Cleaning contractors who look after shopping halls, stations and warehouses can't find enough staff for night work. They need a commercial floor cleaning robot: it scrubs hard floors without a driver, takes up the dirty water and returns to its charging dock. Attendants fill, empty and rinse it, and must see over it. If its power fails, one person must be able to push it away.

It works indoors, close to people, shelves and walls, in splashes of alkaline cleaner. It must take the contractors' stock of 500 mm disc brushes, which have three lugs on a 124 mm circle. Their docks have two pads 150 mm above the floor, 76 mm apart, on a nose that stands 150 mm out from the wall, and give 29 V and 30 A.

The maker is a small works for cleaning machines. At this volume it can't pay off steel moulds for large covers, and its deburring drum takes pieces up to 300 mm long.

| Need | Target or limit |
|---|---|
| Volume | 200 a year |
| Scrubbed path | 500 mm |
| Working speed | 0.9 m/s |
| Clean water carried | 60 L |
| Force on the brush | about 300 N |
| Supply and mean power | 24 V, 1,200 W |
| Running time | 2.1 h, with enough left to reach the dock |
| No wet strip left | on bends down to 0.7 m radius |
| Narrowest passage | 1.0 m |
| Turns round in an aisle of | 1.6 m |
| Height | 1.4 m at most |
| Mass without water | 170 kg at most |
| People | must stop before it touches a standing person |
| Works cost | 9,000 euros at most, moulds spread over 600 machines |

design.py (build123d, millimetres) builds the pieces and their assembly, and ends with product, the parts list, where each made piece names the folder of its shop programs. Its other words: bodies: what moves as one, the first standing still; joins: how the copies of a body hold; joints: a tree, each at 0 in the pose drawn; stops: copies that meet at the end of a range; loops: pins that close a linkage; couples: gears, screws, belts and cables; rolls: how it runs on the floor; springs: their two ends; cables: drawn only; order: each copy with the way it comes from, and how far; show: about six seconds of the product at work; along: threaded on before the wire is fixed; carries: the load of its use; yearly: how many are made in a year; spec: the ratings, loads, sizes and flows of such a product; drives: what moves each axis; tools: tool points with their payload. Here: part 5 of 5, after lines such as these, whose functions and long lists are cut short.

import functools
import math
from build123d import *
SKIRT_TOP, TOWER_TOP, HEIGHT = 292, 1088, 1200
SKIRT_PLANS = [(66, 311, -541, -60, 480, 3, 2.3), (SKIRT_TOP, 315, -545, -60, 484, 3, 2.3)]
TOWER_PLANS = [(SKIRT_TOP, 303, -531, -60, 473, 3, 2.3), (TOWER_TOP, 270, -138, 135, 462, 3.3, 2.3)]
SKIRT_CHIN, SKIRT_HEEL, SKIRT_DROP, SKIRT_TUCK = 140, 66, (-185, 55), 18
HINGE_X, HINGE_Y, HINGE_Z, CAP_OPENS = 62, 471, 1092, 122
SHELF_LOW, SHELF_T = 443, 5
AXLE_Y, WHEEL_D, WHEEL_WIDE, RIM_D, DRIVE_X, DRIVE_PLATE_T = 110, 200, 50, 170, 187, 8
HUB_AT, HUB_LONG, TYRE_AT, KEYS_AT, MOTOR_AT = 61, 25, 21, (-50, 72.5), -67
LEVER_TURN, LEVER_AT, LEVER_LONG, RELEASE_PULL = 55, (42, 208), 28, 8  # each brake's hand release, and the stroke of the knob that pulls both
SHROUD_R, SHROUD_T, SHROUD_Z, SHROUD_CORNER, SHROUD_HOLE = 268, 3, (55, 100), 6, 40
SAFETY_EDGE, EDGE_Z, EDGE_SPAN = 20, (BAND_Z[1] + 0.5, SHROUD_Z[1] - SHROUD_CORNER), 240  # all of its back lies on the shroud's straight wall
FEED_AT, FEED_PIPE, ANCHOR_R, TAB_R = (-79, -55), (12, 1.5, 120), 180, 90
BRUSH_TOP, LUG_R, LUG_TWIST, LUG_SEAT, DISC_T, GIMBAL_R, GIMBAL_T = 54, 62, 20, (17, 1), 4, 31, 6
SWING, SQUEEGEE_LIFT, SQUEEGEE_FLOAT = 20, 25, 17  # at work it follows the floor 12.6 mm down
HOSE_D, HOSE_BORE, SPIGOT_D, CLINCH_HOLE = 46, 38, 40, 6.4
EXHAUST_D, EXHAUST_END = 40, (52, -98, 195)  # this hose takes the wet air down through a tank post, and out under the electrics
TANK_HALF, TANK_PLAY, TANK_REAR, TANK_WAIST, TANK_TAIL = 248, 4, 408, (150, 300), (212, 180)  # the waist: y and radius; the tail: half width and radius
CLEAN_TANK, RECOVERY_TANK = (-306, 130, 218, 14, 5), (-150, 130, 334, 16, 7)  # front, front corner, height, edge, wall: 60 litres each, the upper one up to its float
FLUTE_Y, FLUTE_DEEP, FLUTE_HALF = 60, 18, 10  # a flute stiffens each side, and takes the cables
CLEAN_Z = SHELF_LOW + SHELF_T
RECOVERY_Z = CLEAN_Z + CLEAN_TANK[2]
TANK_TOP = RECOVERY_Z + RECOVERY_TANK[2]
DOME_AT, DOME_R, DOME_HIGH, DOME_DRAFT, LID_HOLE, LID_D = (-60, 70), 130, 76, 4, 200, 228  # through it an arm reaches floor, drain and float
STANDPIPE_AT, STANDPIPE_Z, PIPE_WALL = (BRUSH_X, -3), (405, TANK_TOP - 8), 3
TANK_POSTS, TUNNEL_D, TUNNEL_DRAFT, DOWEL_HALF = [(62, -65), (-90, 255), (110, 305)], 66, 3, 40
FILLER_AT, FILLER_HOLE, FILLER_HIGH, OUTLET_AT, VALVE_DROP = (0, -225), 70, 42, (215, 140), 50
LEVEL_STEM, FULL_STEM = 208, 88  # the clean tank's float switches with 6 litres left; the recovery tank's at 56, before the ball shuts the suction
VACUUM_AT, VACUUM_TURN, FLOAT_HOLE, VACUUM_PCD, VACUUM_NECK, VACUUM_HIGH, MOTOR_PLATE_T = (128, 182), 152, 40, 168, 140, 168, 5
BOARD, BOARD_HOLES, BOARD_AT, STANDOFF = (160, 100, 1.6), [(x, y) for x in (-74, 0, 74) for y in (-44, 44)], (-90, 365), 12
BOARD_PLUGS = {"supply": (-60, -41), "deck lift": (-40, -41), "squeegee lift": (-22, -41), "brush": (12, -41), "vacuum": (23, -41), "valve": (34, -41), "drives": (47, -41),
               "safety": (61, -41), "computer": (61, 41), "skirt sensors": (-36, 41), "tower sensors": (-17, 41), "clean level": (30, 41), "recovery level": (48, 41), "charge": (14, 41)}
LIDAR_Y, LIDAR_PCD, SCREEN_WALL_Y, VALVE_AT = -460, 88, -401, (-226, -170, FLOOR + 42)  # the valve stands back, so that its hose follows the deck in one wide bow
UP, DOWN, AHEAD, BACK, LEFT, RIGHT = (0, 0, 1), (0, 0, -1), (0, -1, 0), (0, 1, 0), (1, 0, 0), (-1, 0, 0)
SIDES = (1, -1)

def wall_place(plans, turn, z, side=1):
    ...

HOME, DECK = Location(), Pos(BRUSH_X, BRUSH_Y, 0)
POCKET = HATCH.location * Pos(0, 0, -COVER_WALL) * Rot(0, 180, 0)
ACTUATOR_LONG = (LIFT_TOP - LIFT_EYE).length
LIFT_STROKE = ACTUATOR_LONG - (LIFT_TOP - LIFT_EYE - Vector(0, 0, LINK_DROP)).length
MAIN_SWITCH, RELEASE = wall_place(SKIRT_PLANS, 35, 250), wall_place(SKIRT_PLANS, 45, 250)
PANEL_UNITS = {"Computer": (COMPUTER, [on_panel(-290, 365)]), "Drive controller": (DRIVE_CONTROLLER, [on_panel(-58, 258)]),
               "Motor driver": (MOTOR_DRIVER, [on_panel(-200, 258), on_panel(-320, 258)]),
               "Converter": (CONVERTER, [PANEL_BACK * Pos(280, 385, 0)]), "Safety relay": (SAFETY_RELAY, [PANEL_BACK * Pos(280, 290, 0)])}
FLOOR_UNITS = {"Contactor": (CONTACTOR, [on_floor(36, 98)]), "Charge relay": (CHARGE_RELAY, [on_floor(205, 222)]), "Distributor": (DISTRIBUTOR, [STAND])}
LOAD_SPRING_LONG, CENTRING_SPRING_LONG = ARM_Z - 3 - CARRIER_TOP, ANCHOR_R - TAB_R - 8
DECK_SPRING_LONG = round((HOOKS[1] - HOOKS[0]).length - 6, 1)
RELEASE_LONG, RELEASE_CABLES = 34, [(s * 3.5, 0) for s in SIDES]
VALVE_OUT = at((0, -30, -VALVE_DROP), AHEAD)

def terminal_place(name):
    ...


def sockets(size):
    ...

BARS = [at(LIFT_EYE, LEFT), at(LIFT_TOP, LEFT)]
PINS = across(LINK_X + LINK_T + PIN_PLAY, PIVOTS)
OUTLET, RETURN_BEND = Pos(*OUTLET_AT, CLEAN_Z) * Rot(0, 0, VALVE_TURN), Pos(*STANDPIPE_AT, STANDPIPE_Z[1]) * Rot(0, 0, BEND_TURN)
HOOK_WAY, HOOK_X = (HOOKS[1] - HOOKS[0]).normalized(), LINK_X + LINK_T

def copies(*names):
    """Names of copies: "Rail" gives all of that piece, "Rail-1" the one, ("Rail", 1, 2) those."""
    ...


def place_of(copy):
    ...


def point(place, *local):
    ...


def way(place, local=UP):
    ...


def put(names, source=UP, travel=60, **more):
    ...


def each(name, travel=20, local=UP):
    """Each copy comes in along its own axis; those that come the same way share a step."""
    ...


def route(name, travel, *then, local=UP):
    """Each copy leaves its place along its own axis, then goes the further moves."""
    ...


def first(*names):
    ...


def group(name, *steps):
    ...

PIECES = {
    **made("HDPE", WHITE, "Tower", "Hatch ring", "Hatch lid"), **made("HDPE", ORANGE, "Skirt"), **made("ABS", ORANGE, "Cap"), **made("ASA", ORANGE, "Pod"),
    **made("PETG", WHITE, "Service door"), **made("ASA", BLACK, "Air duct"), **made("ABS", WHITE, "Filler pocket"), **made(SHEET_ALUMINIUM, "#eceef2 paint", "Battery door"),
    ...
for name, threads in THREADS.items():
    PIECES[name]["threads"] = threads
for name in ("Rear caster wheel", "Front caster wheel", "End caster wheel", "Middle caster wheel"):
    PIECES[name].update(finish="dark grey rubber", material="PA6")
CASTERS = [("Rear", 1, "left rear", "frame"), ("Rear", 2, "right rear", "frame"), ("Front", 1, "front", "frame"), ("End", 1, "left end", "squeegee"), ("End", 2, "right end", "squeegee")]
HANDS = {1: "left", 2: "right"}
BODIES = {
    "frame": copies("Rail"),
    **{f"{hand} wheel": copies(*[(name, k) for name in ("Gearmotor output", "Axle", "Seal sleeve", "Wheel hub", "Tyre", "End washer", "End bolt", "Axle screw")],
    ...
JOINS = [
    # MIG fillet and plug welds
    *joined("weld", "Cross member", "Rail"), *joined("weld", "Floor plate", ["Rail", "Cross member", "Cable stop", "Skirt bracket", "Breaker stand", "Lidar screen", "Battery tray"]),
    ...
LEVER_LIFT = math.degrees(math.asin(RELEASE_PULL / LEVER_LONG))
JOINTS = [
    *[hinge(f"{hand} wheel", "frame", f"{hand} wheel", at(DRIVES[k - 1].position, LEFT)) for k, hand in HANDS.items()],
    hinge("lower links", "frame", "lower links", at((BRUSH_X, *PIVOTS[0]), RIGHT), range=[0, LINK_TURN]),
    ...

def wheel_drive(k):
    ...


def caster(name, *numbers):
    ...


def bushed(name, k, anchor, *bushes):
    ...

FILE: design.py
def through_top(name, travel):
    """Each copy comes down inside the tower, and goes in along its own axis."""
    return [step for copy in copies(name) for x, y, z in [point(place_of(copy), 0, 0, travel)] for step in route(copy, travel, (-x, TOWER_PLANS[1][3] - y, 0), (0, 0, HEIGHT - z))]


ORDER = [
    # the frame is welded, then coated
    *first("Rail-1"), *put("Cross member", RIGHT), *put("Rail-2", RIGHT), *put(["Drive plate", "Caster plate", "Caster arm"], DOWN), *put("Drive gusset", DOWN), *put("Floor plate"),
    *put(["Link post", "Cable stop", "Battery tray", "Lidar screen"]), *put(["Skirt bracket", "Breaker stand"]), *put("Post"), *put("Bearer"), *put(["Small rivet nut", "Rivet nut"], UP, 20),
    # running gear
    *caster("Rear", 1, 2), *each("Caster screw"), *caster("Front", 1), *each("Caster nut"), *wheel_drive(1), *wheel_drive(2),
    # squeegee and brush deck
    *group("front wall", first("Front wall"), each(("Strap nut", *range(1, 6)))), *group("rear wall", first("Rear wall"), each(("Strap nut", *range(6, 12)))),
    *group("squeegee", first("Squeegee top"), put("@front wall", DOWN), put("@rear wall", DOWN), put("Squeegee stud"), put("Front blade", DOWN), put("Front strap", DOWN),
           put("Rear blade", DOWN), put("Rear strap", DOWN), each("Strap screw"), put("Caster shim", DOWN), caster("End", 1, 2), put("Roller"), put("Roller pin"),
           put(["Middle caster fork", "Middle caster wheel"], DOWN), put(["Middle caster nut", "Port gasket"])),
    *group("carrier", first("Squeegee carrier"), put(["Hose port", "Guide post"]), put(["Eye bolt", "Hose cuff-1", "Load spring"], UP, 100)),
    *group("yoke", first("Yoke base"), put("Yoke ear")),
    *group("arm", first("Swing arm"), put("Guide bush", DOWN), put(["Bush nut", "Cable adjuster-2"])),
    *group("deck", first("Shroud"), put("Feed pipe"), put(["Safety edge", "Edge rail"]), each("Rail screw"), put(["Pedestal", "Swing stop", "Spring anchor-1"]), each("Stud nut"),
           put("Swing bush-1"), put("@arm"), put("Swing bush-2"), put("@yoke"),
           put(["Brush motor", "Brush shaft"], UP, 240),
           each("Brush motor screw", 45), put("Centring spring"), put("Brush hub", DOWN), put("Gimbal disc", DOWN), put("Drive disc", DOWN), each("Gimbal screw", 30), each("End washer-3"), each("End bolt-3", 25),
           put("Splash skirt", DOWN), put("Band", DOWN, 90), each("Band screw"), each("Band nut"),
           put(["Brush back", "Bristles"], DOWN, turn={"at": point(DECK), "axis": list(UP), "angle": LUG_TWIST}), put("@carrier", DOWN, 140), put("Thumb screw"),
           put("@squeegee", DOWN, 140), put("Squeegee knob")),
    *put("@deck", DOWN, 400), *bushed("Lower link", 1, 2, 1, 3), *bushed("Lower link", 2, 4, 5, 7), *bushed("Upper link", 1, 3, 2, 4), *bushed("Upper link", 2, 5, 6, 8),
    *each("Link pin", 18), *each("Pin clip", 20, RIGHT),
    *group("lift", first("Actuator-1", "Actuator rod-1"), put(["Lift bar", "Top bar"], LEFT, 120), each("Bar clip", 25, RIGHT)), *put("@lift", UP, 220), *each("Bar screw"),
    *put("Deck spring", HOOK_WAY.cross(Vector(LEFT)), 30),
    *put("Hanger sleeve"), *each("Hanger screw", 55), {"put": ["Actuator-2", "Actuator rod-2"], "path": [[0, 0, 50], [-200, 0, 0]]},
    *each("Hanger washer"), *each("Hanger nut"), *each("Cable adjuster-1"),
    # electrics and the water train
    *group("panel", first("Panel"), each("Standoff", 15, DOWN), *[each(name) for name in PANEL_UNITS], each("Unit screw"), each("Controller board"), each("Board screw")),
    *put("@panel", UP, 250), *each("Panel screw"),
    *put("Solenoid valve", UP, 100), *put(["Contactor", "Lidar"], UP, 300), *route("Distributor", 20, (150, 0, 0)), *route("Charge relay", 20, (150, 0, 0)), *each("Floor screw"),
    *group("battery rod", first("Battery rod"), put("Battery nut-2", DOWN, 30), put("Battery nut-1")), *put("@battery rod"), *each("Battery nut-3"),
    # tanks
    *group("shelf", first("Shelf"), each("Grommet"), *[group(f"rod {k}", first(("Tie rod", k)), each(("Setting nut", k), 30, DOWN)) + put(f"@rod {k}", UP, 40) for k in HANDS], each(("Tie rod nut", 1, 2))),
    *put("@shelf"), *each("Shelf screw"),
    *group("clean tank", first("Clean tank"), each("Outlet spigot"), put("Filler neck"), put("Level sensor", UP, LEVEL_STEM + 10)), *put("@clean tank", UP, 600), *put("Tank dowel", UP, 400),
    *put("Hand valve", DOWN, 30), {"put": copies("Water filter", "Union nut"), "path": [[40 * v for v in way(OUTLET * VALVE_OUT)], [250, 0, 0]]},
    *group("float", first("Motor plate"), put(["Float cage", "Float ball"], DOWN), each("Float screw"), each("Vacuum screw", 40)), *group("inlet", first("Return bend"), put("Debris basket", DOWN)),
    *group("recovery tank", first("Recovery tank"), put("Drain elbow", DOWN),
           [{"put": ["@float"], "path": [[0, 0, -35], [DOME_AT[0] - VACUUM_AT[0], DOME_AT[1] - VACUUM_AT[1], 0], [0, 0, 260]]}],
           put("Motor spacer"), group("vacuum", first("Vacuum motor", "Vacuum fan"), put("Suction gasket", DOWN)), put("@vacuum", UP, 100), each("Vacuum nut"), each("Muffler"),
           put("Standpipe", DOWN, 330), put("@inlet", UP, 220), put("Full switch", UP, FULL_STEM + 10)),
    *put("@recovery tank", UP, 650), *put("Hose cuff-2", DOWN, 40), *put("Tank clamp"), *each(("Tie rod nut", 3, 4)), *put("Lid gasket"), *put("Tank lid"), *put("Star knob"),
    # covers
    *group("skirt", first("Skirt"), route("Twin sonar", -80, (0, 0, 100)), each(("Sonar", 3, 4, 5, 6), 30), route("Drop sensor", -70, (0, 0, 100)), each("Sensor screw"),
           each("Pinch strip", 30, BACK), route(("Cover insert", 3, 4), 70, (0, 0, 100)),
           each("Pod", 30, LEFT), route("Pod screw", 80, (0, 0, 150)),
           each("Contact block"), each("Contact", 40), each("Contact washer", 25), each(("Contact nut", 1, 2)), each("Cable eye"), each(("Contact nut", 3, 4)),
           put(["Release body", "Release knob"], way(RELEASE)), each("Panel nut-4", 35),
           route("Main switch", -100, (0, 0, 150)), each("Panel nut-2", 40)),
    *put("@skirt", UP, 1100), *put("Skirt sleeve", UP, 10), *put(["Skirt washer", "Tower bracket"], UP, 10), *each("Skirt screw"),
    *group("handle", first("Handle bracket"), each("Handle"), each("Handle plug")),
    *group("tower", first("Tower"), each("Hatch ring"), group("pocket", first("Filler pocket"), put("Filler collar", DOWN)),
           [{"put": ["@pocket"], "path": [[20 * v for v in way(POCKET)], [0, 300, 0], [0, 0, 520]]}], through_top("Ring screw", 20), through_top(("Cover insert", 1, 2, 5, 6), 14),
           each(("Sonar", 1, 2), 30), route("Backing plate", -100, (0, 0, 300)), put("@handle", BACK),
           each("Handle screw"), each("Hose clip"), each("Clip screw", 70)),
    *put("@tower", UP, 900), *each("Tower screw", 30),
    # the battery goes in as it is changed, through its door
    *put("Battery", BACK, 340), *put("Battery clamp", BACK, 360), *each("Clamp screw"), *each("Main fuse"), *each("Charge fuse"),
    *put("Service door", LEFT), *put("Battery door", BACK), *each("Door screw"),
    *each("Drain spigot", 110), *group("drain hose", first("Drain hose"), each("Hose clamp", 25, DOWN), each("Drain plug")), *put("@drain hose", BACK, 90),
    {"put": ["Filler cap-1"], "path": [[0, 0, 20], [0, -150, 0]]}, *each("Hatch lid", 30),
    *group("cap", first("Cap"), each("Stop button", 50), each("Reset button", 40), each(("Panel nut", 1, 3, 5), 45), put("Air duct", DOWN, 120), put("Duct gasket", DOWN), put("Screen"), each("Screen screw"), each("Screen nut"),
           *[put([("Tower leaf", k), ("Cap leaf", k)], BACK) for k in HANDS], each("Hinge strip", 40, DOWN), each(("Hinge screw", 5, 6, 7, 8))),
    *put("@cap", UP, 150), *each(("Hinge screw", 1, 2, 3, 4)),
]


def port(copy, spot, facing=UP):
    """Where a cable meets a copy: its body, the point, and the way in which the cable leaves."""
    body = next((name for name, members in BODIES.items() if copy in members), "frame")
    return body, Vector(point(place_of(copy), *spot)), Vector(way(place_of(copy), facing))


def socket(copy, k):
    size, _ = {**PANEL_UNITS, **FLOOR_UNITS}[copy.rpartition("-")[0]]
    return port(copy, (*sockets(size)[k], size[2] - 4))


def plug(name):
    return port("Controller board-1", (*BOARD_PLUGS[name], BOARD[2]))


def station(body, spot, heading):
    return [body, [round(v, 2) for v in spot], [round(v, 4) for v in heading]]


def cable(d, finish, start, end, bends, *slack):
    """Straight runs, tied down, with bends of 3.3 diameters. Past the end it may hang free to further ports."""
    radius = 3.3 * d
    path = [start[1], start[1] + start[2] * (radius + 8), *map(Vector, bends), end[1] + end[2] * (radius + 8), end[1]]
    through = [station(*start)]
    for a, b, c in zip(path, path[1:], path[2:]):
        u, v = (b - a).normalized(), (c - b).normalized()
        if u.dot(v) < 0.999:
            cut = radius * (v - u).length / (v + u).length
            through += [station(start[0], b - u * cut, u), station(start[0], b + v * cut, v)]
    return {"d": d, "finish": finish, "through": through + [station(body, spot, -heading) for body, spot, heading in (end, *slack)]}


def free(d, finish, start, *ports):
    """A hose or wire that hangs free between its ports."""
    return {"d": d, "finish": finish, "through": [station(*start), *(station(body, spot, -heading) for body, spot, heading in ports)]}


def tie(x, y, z, facing, body="frame"):
    return body, Vector(x, y, z), Vector(facing)


def terminal(name):
    return port("Battery-1", point(terminal_place(name), 10, 0, 12), LEFT)


def fuse(copy):
    return port(copy, (13, 0, 10), LEFT)


def drop(k, side):
    return port(f"Drop sensor-{k}", (side * 6, 0, -34), DOWN)


def sonar(k, x=0):
    return port(f"Sonar-{k}", (x, 0, -26), DOWN)


def twin(k, x):
    return port(f"Twin sonar-{k}", (x, 0, -20), DOWN)


def wheel_lead(name, k, r, height, aside=0):
    """A lead at the front of a wheel motor, or on its top."""
    side = SIDES[k - 1]
    return port(f"{name}-{k}", (-side * r, height, MOTOR_AT + aside), (-side, 0, 0) if r else BACK)


def brake_cable(k, outlet, bends):
    """The sheath from the release knob to a wheel's brake, and the wire in it."""
    spot = RELEASE_CABLES[outlet - 1]
    stop = port(f"Brake lever-{k}", (LEVER_LONG, 0, 18))
    sheath = cable(5, LEAD, port("Release body-1", (*spot, -RELEASE_LONG), DOWN), ("frame", *stop[1:]), bends)
    knob, (lever, nipple, rising) = port("Release knob-1", (*spot, -30), DOWN), port(f"Brake lever-{k}", (LEVER_LONG, 0, 2))
    return sheath, {"d": 2, "finish": "stainless steel", "through": [station(*knob), *sheath["through"], station(lever, nipple, -rising)]}


RED, LEAD, SIGNAL, HOSE = "red rubber", "black rubber", "grey rubber", "#9db4c4 plastic"
BOWDEN = [port("Cable adjuster-1", (0, 0, 20), DOWN), tie(-120, -88, 284, RIGHT),  # one free bow, with slack for the whole swing
          port("Cable adjuster-2", (0, 0, 20)), port("Cable adjuster-2", (0, 0, 10))]
# Supply rails
#   24 V main, 80 A rated and 141 A peak: battery (LiFePO4, 120 Ah) > 150 A fuse on its stud > main switch > 200 A contactor > distributor, 25 mm2; its minus bar is the common return
#   24 V logic, 10 A: from the contactor's inlet, in 25 mm2 as far as its own breaker, so that it stays on in a stop: converter, safety relay, drop sensors and the board's processor. It feeds no drive but the deck lift on its way down from a tripped pinch strip
#   12 V, 8 A: converter > computer, which feeds lidar and screen.  5 V, 1 A and 3.3 V, 0.1 A: made on the controller board for its chips and the sonars
#   29 V charge, 30 A, 6 mm2: rear contacts > charge relay and its diode > 40 A fuse on the battery's charge stud. The board closes the relay only while it measures the dock's voltage on the contacts;
#   the coil hangs on the logic rail, so the main switch opens it too. Off the dock the contacts are dead
# Loads, all behind the contactor; each heavy one has a red and a black core
#   Wheel motors (15 A, 30 A peak and 4 mm2 each) and encoders: drive controller, 63 A breaker, 10 mm2, commanded over CAN. The brakes (0.5 A) take their current through the safety relay's contacts
#   Brush motor (25 A, 50 A to start): motor driver 1.  Vacuum motor and its fan (21 A): motor driver 2.  Each has a 32 A breaker and 6 mm2. The board enables both, and reads the brush's current
#   Deck and squeegee actuators (3 A): an H-bridge each on the board.  Water valve (0.35 A): a MOSFET on the board.  They share a 10 A breaker and the third core of the board's supply lead
#   When the pinch strip trips, the safety relay pulls a two-pole relay on the board. It takes the deck's actuator off its bridge and puts it on the logic rail, poled to lower, until the end switch opens
# Sensors
#   Eight ultrasonic sensors: RS-485 from the board, one chain in the skirt and one in the tower.  Two float switches: digital inputs of the board; a broken lead reads as empty, or full
#   The battery's protection board sends its state of charge and its current to the computer over CAN
# Stops; each has two channels and an input of its own on the safety relay
#   The two stop buttons, the safety edge, the pinch strip, the pulled brake release and the loss of the board's heartbeat drop the contactor, the drive controller's torque and the brakes' current.
#   Only the reset button brings them back. The lidar and the five drop sensors, which are wired in series, take off the torque and let the brakes fall in
#   The relay reads both encoders itself, and picks the lidar's field by their speed and direction. While the reset button is held it allows 0.1 m/s, and only away from the edge, field or drop
#   that tripped; the rear stop button lies under the same hands. Without power, the release knob frees both brakes
#   At 0.9 m/s the field reaches 650 mm ahead of deck and pod: 155 for 170 ms of delay, 210 for braking at 2 m/s2, which the lightly loaded left tyre allows on a wet floor, and 285 for a foot
#   and the lidar's error. The front drop sensors see the floor 470 mm ahead of the front caster. The edge is only the last guard, at a creep
# Ties every 150 mm, edge trim where a cable or hose passes the floor plate or the panel, clamps on the feed and exhaust hoses, and the plugs at the cables' ends are not drawn
CABLES = [
    cable(9, RED, fuse("Main fuse-1"), port("Main switch-1", (8, 8, -40), DOWN), [(171, 314, 387), (171, 314, 319), (234, 314, 319), (234, 253, 319), (166, 253, 319), (166, 253, 259)]),
    cable(9, RED, port("Main switch-1", (-24, 0, -28), RIGHT), socket("Contactor-1", 3), [(270, 120, 250), (170, 120, 250), (170, 120, 355), (51, 120, 355)]),
    cable(9, RED, socket("Contactor-1", 2), socket("Distributor-1", 1), [(51, 106, 433), (114, 106, 433), (114, 20, 433), (114, 20, 363)]),
    cable(9, RED, socket("Contactor-1", 1), socket("Distributor-1", 2), [(51, 90, 363), (114, 90, 363), (114, 1, 363)]),
    cable(9, LEAD, terminal("minus"), socket("Distributor-1", 0), [(190, 400, 349), (190, 400, 430), (130, 400, 430), (130, 102, 430), (130, 102, 363), (130, 39, 363)]),
    cable(7, RED, socket("Distributor-1", 3), socket("Drive controller-1", 0), [(195, -17, 376), (195, -109, 376)]),
    cable(7, LEAD, socket("Distributor-1", 4), socket("Drive controller-1", 8), [(195, -102, 373)]),
    cable(6, RED, socket("Distributor-1", 7), socket("Motor driver-1", 2), [(212, 14, 370), (212, -173, 370), (212, -173, 227)]),
    cable(6, LEAD, socket("Distributor-1", 8), socket("Motor driver-1", 4), [(163, -8, 353), (163, -180, 353)]),
    cable(6, RED, socket("Distributor-1", 9), socket("Motor driver-2", 2), [(212, -162, 353), (212, -162, 227), (212, -293, 227)]),
    cable(6, LEAD, socket("Distributor-1", 10), socket("Motor driver-2", 4), [(262, -53, 353), (262, -53, 301), (262, -300, 301), (214, -300, 301), (214, -300, 244)]),
    cable(5, RED, socket("Drive controller-1", 7), wheel_lead("Gearmotor", 1, 40, 140), [(160, 46, 240)]),
    cable(5, LEAD, socket("Drive controller-1", 11), wheel_lead("Gearmotor", 1, 40, 150), [(160, -14, 208), (120, 46, 208)]),
    cable(5, RED, socket("Drive controller-1", 6), wheel_lead("Gearmotor", 2, 40, 140), [(160, -22, 274), (160, 46, 274)]),
    cable(5, LEAD, socket("Drive controller-1", 10), wheel_lead("Gearmotor", 2, 40, 150), [(160, -44, 208), (106, -44, 208), (106, 26, 208), (-120, 26, 250)]),
    cable(6, RED, socket("Motor driver-1", 0), tie(63, -235, 345, BACK),
          [(163, -227, 307), (114, -227, 307), (114, -186, 307), (114, -186, 433), (63, -186, 433)], port("Brush motor-1", (55.8, -4, 250), LEFT)),
    cable(6, LEAD, socket("Motor driver-1", 3), tie(55, -235, 345, BACK), [(163, -220, 307), (114, -178, 307), (114, -178, 433), (55, -178, 433)], port("Brush motor-1", (55.8, 4, 250), LEFT)),
    cable(6, RED, socket("Motor driver-2", 0), port("Vacuum motor-1", (-5, -45.7, 120), AHEAD),
          [(222, -347, 227), (222, -170, 227), (222, -170, 310), (282, -170, 310), (282, -170, 470), (282, 56, 470), (238, FLUTE_Y - 4, 470), (238, FLUTE_Y - 4, 1048), (228, 258, 1048), (174, 258, 1048), (174, 258, 1127)]),
    cable(6, LEAD, socket("Motor driver-2", 3), port("Vacuum motor-1", (5, -45.7, 120), AHEAD),
          [(163, -340, 436), (163, -294, 436), (238, -294, 436), (238, 64, 436), (238, FLUTE_Y + 4, 470), (238, FLUTE_Y + 4, 1040), (228, 262, 1040), (165, 262, 1040), (165, 262, 1127)]),
    cable(6, RED, port("Cable eye-2", (0, -24, 3.5), AHEAD), socket("Charge relay-1", 2), [(134, 398, 193), (214, 398, 193), (214, 398, 241), (214, 334, 283), (214, 239, 283)]),
    cable(6, RED, socket("Charge relay-1", 1), fuse("Charge fuse-1"), [(214, 222, 309), (206, 401, 309)]),
    cable(6, LEAD, port("Cable eye-1", (0, -24, 3.5), AHEAD), port("Battery-1", point(terminal_place("charge minus"), -10, 0, 12), RIGHT), []),
    cable(4, SIGNAL, plug("charge"), socket("Charge relay-1", 0), [(174, -76, 406), (174, -76, 268), (214, 205, 268)]),
    cable(4, SIGNAL, port("Battery-1", point(terminal_place("data"), 0, 0, 20), BACK), socket("Computer-1", 3), [(186, 429, 427), (186, -278, 427)]),
    cable(5, LEAD, socket("Distributor-1", 6), socket("Converter-1", 0), [(212, 37, 412), (90, 37, 412), (90, -210, 368), (54, -210, 368)]),
    cable(5, LEAD, socket("Distributor-1", 5), plug("supply"), []),
    cable(5, LEAD, socket("Converter-1", 1), socket("Computer-1", 0), [(54, -302, 430), (172, -302, 430), (172, -351, 430)]),
    cable(4, LEAD, socket("Drive controller-1", 5), wheel_lead("Wheel brake", 1, 38, 220), [(156, -36, 320)]),
    cable(4, LEAD, socket("Drive controller-1", 4), wheel_lead("Wheel brake", 2, 38, 220), [(186, -51, 262), (186, 51, 262), (-120, 51, 262)]),
    cable(4, SIGNAL, socket("Drive controller-1", 3), wheel_lead("Wheel encoder", 1, 0, 248, 8), [(174, -65, 227), (174, 138, 227), (174, 138, 369)]),
    cable(4, SIGNAL, socket("Drive controller-1", 2), wheel_lead("Wheel encoder", 2, 0, 248, 8), [(174, -80, 256), (174, 54, 256), (-128, 54, 256), (-128, 54, 369)]),
    cable(4, SIGNAL, socket("Safety relay-1", 7), wheel_lead("Wheel encoder", 1, 0, 248, -8), [(57, -248, 331), (90, -248, 331), (90, 110, 331), (62, 110, 331), (62, 110, 369)]),
    cable(4, SIGNAL, socket("Safety relay-1", 8), wheel_lead("Wheel encoder", 2, 0, 248, -8), [(57, -174, 300), (57, -174, 436), (-112, -174, 436), (-112, 110, 436)]),
    cable(5, SIGNAL, socket("Computer-1", 1), port("Lidar-1", (37, 0, 9), LEFT), [(172, -326, 212), (172, -375, 212), (240, -375, 212), (240, -415, 212), (62, -415, 212)]),
    cable(5, SIGNAL, socket("Computer-1", 2), tie(-10, 395, 1030, BACK),
          [(172, -302, 405), (160, -302, 432), (160, 400, 432), (175, 400, 470), (175, 400, 980), (-10, 420, 980)], tie(-10, 280, 1075, DOWN), port("Screen-1", (10, 56, -30), DOWN)),
    cable(4, SIGNAL, socket("Computer-1", 5), plug("computer"), [(158, -229, 358), (158, -29, 358)]),
    cable(4, SIGNAL, plug("drives"), socket("Drive controller-1", 1), [(156, -94, 324)]),
    cable(3, SIGNAL, plug("brush"), socket("Motor driver-1", 1), [(153, -102, 324), (153, -200, 324)]),
    cable(3, SIGNAL, plug("vacuum"), socket("Motor driver-2", 1), [(153, -67, 346), (153, -320, 346)]),
    cable(4, LEAD, plug("deck lift"), tie(5, -60, 390, BACK), [(133, -130, 436), (5, -130, 436), (5, -39, 436)], port("Actuator-1", (19, 0, -38), LEFT)),
    cable(4, LEAD, plug("squeegee lift"), port("Actuator-2", (19, 0, -38), LEFT), [(133, 62, 304), (133, 62, 267), (-166, 62, 267), (-166, 212, 267)]),
    cable(4, LEAD, plug("valve"), port("Solenoid valve-1", (0, 58, 0), BACK), [(133, -98, 436), (-198, -98, 409), (*VALVE_AT[:2], 409)]),
    cable(3, SIGNAL, plug("clean level"), port("Level sensor-1", (0, 0, 16)), [(260, -60, 406), (260, -60, 470), (260, -60, 700), (225, -140, 700)]),
    cable(3, SIGNAL, plug("recovery level"), port("Full switch-1", (0, 0, 16)), [(130, 34, 439), (-162, 60, 415), (-238, 60, 415), (-238, FLUTE_Y, 470), (-238, FLUTE_Y, 1034)]),
    cable(4, SIGNAL, plug("safety"), socket("Safety relay-1", 0), [(158, -29, 324), (158, -126, 324), (158, -126, 211), (57, -126, 211), (57, -248, 211)]),
    cable(4, SIGNAL, socket("Safety relay-1", 1), socket("Contactor-1", 0), [(57, -218, 266), (94, -218, 298), (94, 76, 298)]),
    cable(4, SIGNAL, socket("Safety relay-1", 2), tie(-60, 395, 1030, BACK),
          [(57, -291, 295), (57, -166, 295), (57, -166, 436), (-26, -166, 436), (-26, 416, 436), (-125, 416, 470), (-125, 416, 990), (-60, 416, 990)], tie(-65, 280, 1075, DOWN),
          tie(-80, 395, 1135, AHEAD, "cap"), tie(-135, 380, 1165, BACK, "cap"), tie(-120, 60, 1175, BACK, "cap"), port("Stop button-1", (3, 0, -44), DOWN)),
    free(4, SIGNAL, port("Stop button-2", (0, -3, -44), DOWN), tie(-180, 240, 1130, BACK, "cap"), tie(-135, 60, 1160, BACK, "cap"), port("Stop button-1", (-3, 0, -44), DOWN)),
    free(4, SIGNAL, port("Reset button-1", (0, 0, -34), DOWN), tie(110, 310, 1140, LEFT, "cap"), tie(-130, 305, 1135, LEFT, "cap"), port("Stop button-2", (0, 3, -44), DOWN)),
    cable(4, SIGNAL, socket("Safety relay-1", 4), socket("Drive controller-1", 9), [(94, -72, 283), (94, -72, 208), (156, -72, 208)]),
    cable(4, SIGNAL, socket("Safety relay-1", 5), port("Release body-1", (0, -9.5, -26), AHEAD), [(57, -280, 220), (90, -280, 220), (90, 30, 220), (231, 30, 220)]),
    cable(4, SIGNAL, socket("Safety relay-1", 6), port("Lidar-1", (-37, 0, 9), RIGHT), [(55, -420, 296), (-58, -420, 296), (-58, -420, 212)]),
    cable(4, SIGNAL, socket("Safety relay-1", 3), tie(20, -385, 240, UP), [(57, -312, 210), (57, -385, 210), (57, -385, 261)], tie(130, -330, 104, RIGHT, "deck"),
          port("Safety edge-1", (SHROUD_R + 11, -8, EDGE_Z[1]))),
    cable(3, SIGNAL, socket("Safety relay-1", 10), port("Pinch strip-1", point(wall_place(SKIRT_PLANS, -57, SKIRT_CHIN + 7), 0, 0, -20)),
          [(60, -390, 300), (60, -390, 205), (238, -390, 205), (238, -414, 205), (176, -414, 205), (176, -488, 205)]),
    cable(3, SIGNAL, socket("Safety relay-1", 9), drop(2, -1), [(60, -410, 322), (60, -410, 274), (-94, -410, 274)]),
    cable(3, SIGNAL, drop(2, 1), drop(1, -1), []),
    cable(3, SIGNAL, drop(1, 1), drop(3, -1), [(94, -488, 301), (182, -488, 301), (182, -434, 301), (236, -434, 301), (236, -350, 301)]),
    cable(3, SIGNAL, drop(3, 1), drop(4, -1), [(202, -339, 274), (202, 306, 274), (176, 306, 274)]),
    cable(3, SIGNAL, drop(4, 1), drop(5, -1), [(169, 392, 217), (169, 446, 217), (169, 446, 196), (-169, 446, 196), (-169, 446, 217), (-169, 392, 217)]),
    cable(3, SIGNAL, plug("skirt sensors"), sonar(3, 4), [(162, -126, 406), (162, -209, 406), (162, -209, 233)]),
    cable(3, SIGNAL, sonar(3, -4), twin(1, 16), [(145, -216, 233), (145, -394, 233), (145, -394, 292)]),
    cable(3, SIGNAL, twin(1, 0), twin(2, 0), []),

    cable(3, SIGNAL, twin(2, -16), sonar(4, 4), [(-145, -410, 271), (-254, -410, 271)]),
    cable(3, SIGNAL, sonar(4, -4), sonar(6, 4), [(-267, 266, 205), (-218, 266, 205), (-218, 394, 205)]),
    cable(3, SIGNAL, sonar(6, -4), sonar(5), []),
    cable(3, SIGNAL, plug("tower sensors"), port("Sonar-1", (11.5, 0, -20), LEFT), [(130, -107, 439), (130, -359, 439), (205, -359, 439), (205, -359, 470), (205, -359, 500), (162, -349, 500)]),
    cable(3, SIGNAL, port("Sonar-1", (-11.5, 0, -20), RIGHT), port("Sonar-2", (11.5, 0, -20), LEFT), []),
    # Hoses: strainer to the solenoid valve, valve to the brush (250 long, free between its tails), squeegee to the recovery tank (a stretch hose, 260 to 330 long), muffler to the underside
    free(16, HOSE, port("Water filter-1", (0, 0, 80)), tie(105, 39, 398, LEFT), tie(-160, 45, 385, LEFT), tie(VALVE_AT[0], 0, 337, (0, 0.7, 0.7)), port("Solenoid valve-1", (0, 0, 50))),
    free(16, HOSE, port("Solenoid valve-1", (0, 0, -50), DOWN), tie(-182, -345, 286, (-0.7, 0.7, 0.1)), port("Feed pipe-1", (0, 0, FEED_PIPE[2]))),
    free(HOSE_D, LEAD, port("Hose cuff-1", (0, 0, 42)), port("Hose cuff-2", (0, 0, 0), DOWN)),
    free(EXHAUST_D, LEAD, port("Muffler-1", (0, 0, 84)), tie(*TANK_POSTS[0], TANK_TOP - 20, UP), tie(*TANK_POSTS[0], SHELF_LOW, UP), tie(*EXHAUST_END, UP)),
    # The Bowden cable that lifts the squeegee, and its sheath
    free(2, "stainless steel", port("Actuator rod-2", (0, 0, -ACTUATOR_LONG - 13), DOWN), *BOWDEN[:3], port("Eye bolt-1", (0, 0, 17))),
    free(5, LEAD, port("Cable adjuster-1", (0, 0, 10)), *BOWDEN),
    # and those that lift the brakes
    *brake_cable(1, 2, [(203, 270, 251), (166, 270, 350), (166, 150, 350)]),
    *brake_cable(2, 1, [(200, 323, 286), (200, 158, 286), (-63, 158, 286), (-63, 158, 350)]),
]
WHEEL_SPEED = math.degrees(900 / (WHEEL_D / 2))  # 0.9 m/s
product = {
    "name": "Driverless floor scrubber",
    "yearly": 200,
    "pieces": PIECES, "bodies": BODIES, "joins": JOINS, "joints": JOINTS, "order": ORDER, "cables": CABLES,
    # At work the deck's rod stands 5 mm further out: the bar floats in its slot, and the deck follows the floor and 12 mm of bristle wear. Here it is pinned at the slot's end
    "loops": [*[{"between": [f"{hand} upper link", "deck"], "at": point(PINS[4 * k - 1]), "axis": list(LEFT)} for k, hand in HANDS.items()],
              {"between": ["deck rod", "lower links"], "at": point(BARS[0]), "axis": list(LEFT)}],
    # The cable only pulls. At work it is paid out for all of the float and 5 mm more: 47 of the actuator's 50 mm. The deck takes the squeegee up with it, so the controller never raises both
    "couples": [{"follows": "squeegee", "drive": "squeegee lift", "ratio": 1, "cable": True},
                *[{"follows": f"{hand} brake lever", "drive": "brake release", "ratio": LEVER_LIFT / RELEASE_PULL, "cable": True} for hand in HANDS.values()]],
    "stops": [{"joint": "squeegee swing", "at": SWING, "between": ["Swing arm-1", "Swing stop-1"]}, {"joint": "squeegee swing", "at": -SWING, "between": ["Swing arm-1", "Swing stop-2"]},
              {"joint": "squeegee", "at": -SQUEEGEE_FLOAT, "between": ["Thumb screw-1", "Guide bush-1"]}, {"joint": "cap", "at": CAP_OPENS, "between": ["Cap-1", "Handle bracket-1"]}],
    "springs": [{"copy": "Centring spring-1", "from": ["swing arm", point(place_of("Centring spring-1"))], "to": ["deck", point(place_of("Centring spring-1"), 0, 0, CENTRING_SPRING_LONG)]},
                *[{"copy": f"Deck spring-{k}", "from": ["lower links", point(place_of(f"Deck spring-{k}"))], "to": [f"{hand} upper link", point(place_of(f"Deck spring-{k}"), 0, 0, DECK_SPRING_LONG)]}
                  for k, hand in HANDS.items()],
                *[{"copy": copy, "from": ["squeegee", point(place_of(copy))], "to": ["swing arm", point(place_of(copy), 0, 0, LOAD_SPRING_LONG)]} for copy in copies("Load spring")]],
    # The actuators have no brake of their own: their screws lock themselves
    "drives": [*[{"joint": f"{hand} wheel", "by": [f"Gearmotor-{k}", f"Gearmotor output-{k}"], "rated": 27, "peak": 55, "speed": WHEEL_SPEED, "brake": True} for k, hand in HANDS.items()],
               {"joint": "brush", "by": ["Brush motor-1", "Brush shaft-1"], "rated": 26, "peak": 52, "speed": 1020},
               *[{"joint": joint, "by": [f"Actuator-{k}", f"Actuator rod-{k}"], "rated": 1500, "peak": 1500, "speed": 7, "brake": True} for k, joint in ((1, "deck lift"), (2, "squeegee lift"))],
               {"joint": "fan", "by": ["Vacuum motor-1", "Vacuum fan-1"], "rated": 0.22, "peak": 0.5, "speed": 96000}],
    "tools": [{"on": "Clean tank-1", "at": [0, (CLEAN_TANK[0] + TANK_REAR) / 2, CLEAN_Z + CLEAN_TANK[2] / 2], "payload_kg": 60}],
    "rolls": {"along": list(AHEAD), "wheels": [*[[f"{hand} wheel", f"Tyre-{k}"] for k, hand in HANDS.items()], *[[f"{label} caster wheel", f"{name} caster wheel-{k}"] for name, k, label, _ in CASTERS[:3]]]},
    "carries": [{"on": ["Shelf-1"], "newtons": 600}],
    "show": [{"move": {"deck lift": LIFT_STROKE}, "seconds": 0.6}, {"move": {"roll": 250}, "seconds": 0.7}, {"move": {"deck lift": 0}, "seconds": 0.6},
             {"move": {"roll": 850, "brush": 1080, "fan": 3600, "squeegee swing": 12}, "seconds": 1.3, "steady": True},
             {"move": {"roll": 1450, "brush": 2160, "fan": 7200, "squeegee swing": -12}, "seconds": 1.3, "steady": True},
             {"move": {"squeegee swing": 0, "squeegee lift": SQUEEGEE_LIFT}, "seconds": 0.6}, {"move": {"cap": 70}, "seconds": 0.7}, {"move": {"cap": 0, "squeegee lift": 0}, "seconds": 0.6}],
    # It turns back to its dock with an eighth of its 2880 Wh left.
    "spec": {"size": [712, 1200, 1200], "grams": 132000, "volts": 24, "watts": 1200, "run_hours": 2.1,
             # The air has 29 mm or more in pipes and hoses; at the float and the motor's guards it divides among several openings, and "bore" is that of one
             "flows": [{"of": "water", "bar": 0.03, "in": [*FILLER_AT, RECOVERY_Z + 15], "out": point(place_of("Water filter-1"), 0, 0, 76), "bore": 8},
                       {"of": "air", "bar": 0.12, "in": [*STANDPIPE_AT, STANDPIPE_Z[0] + 5], "out": point(place_of("Muffler-1"), 0, 0, 80), "bore": 8}]},
}
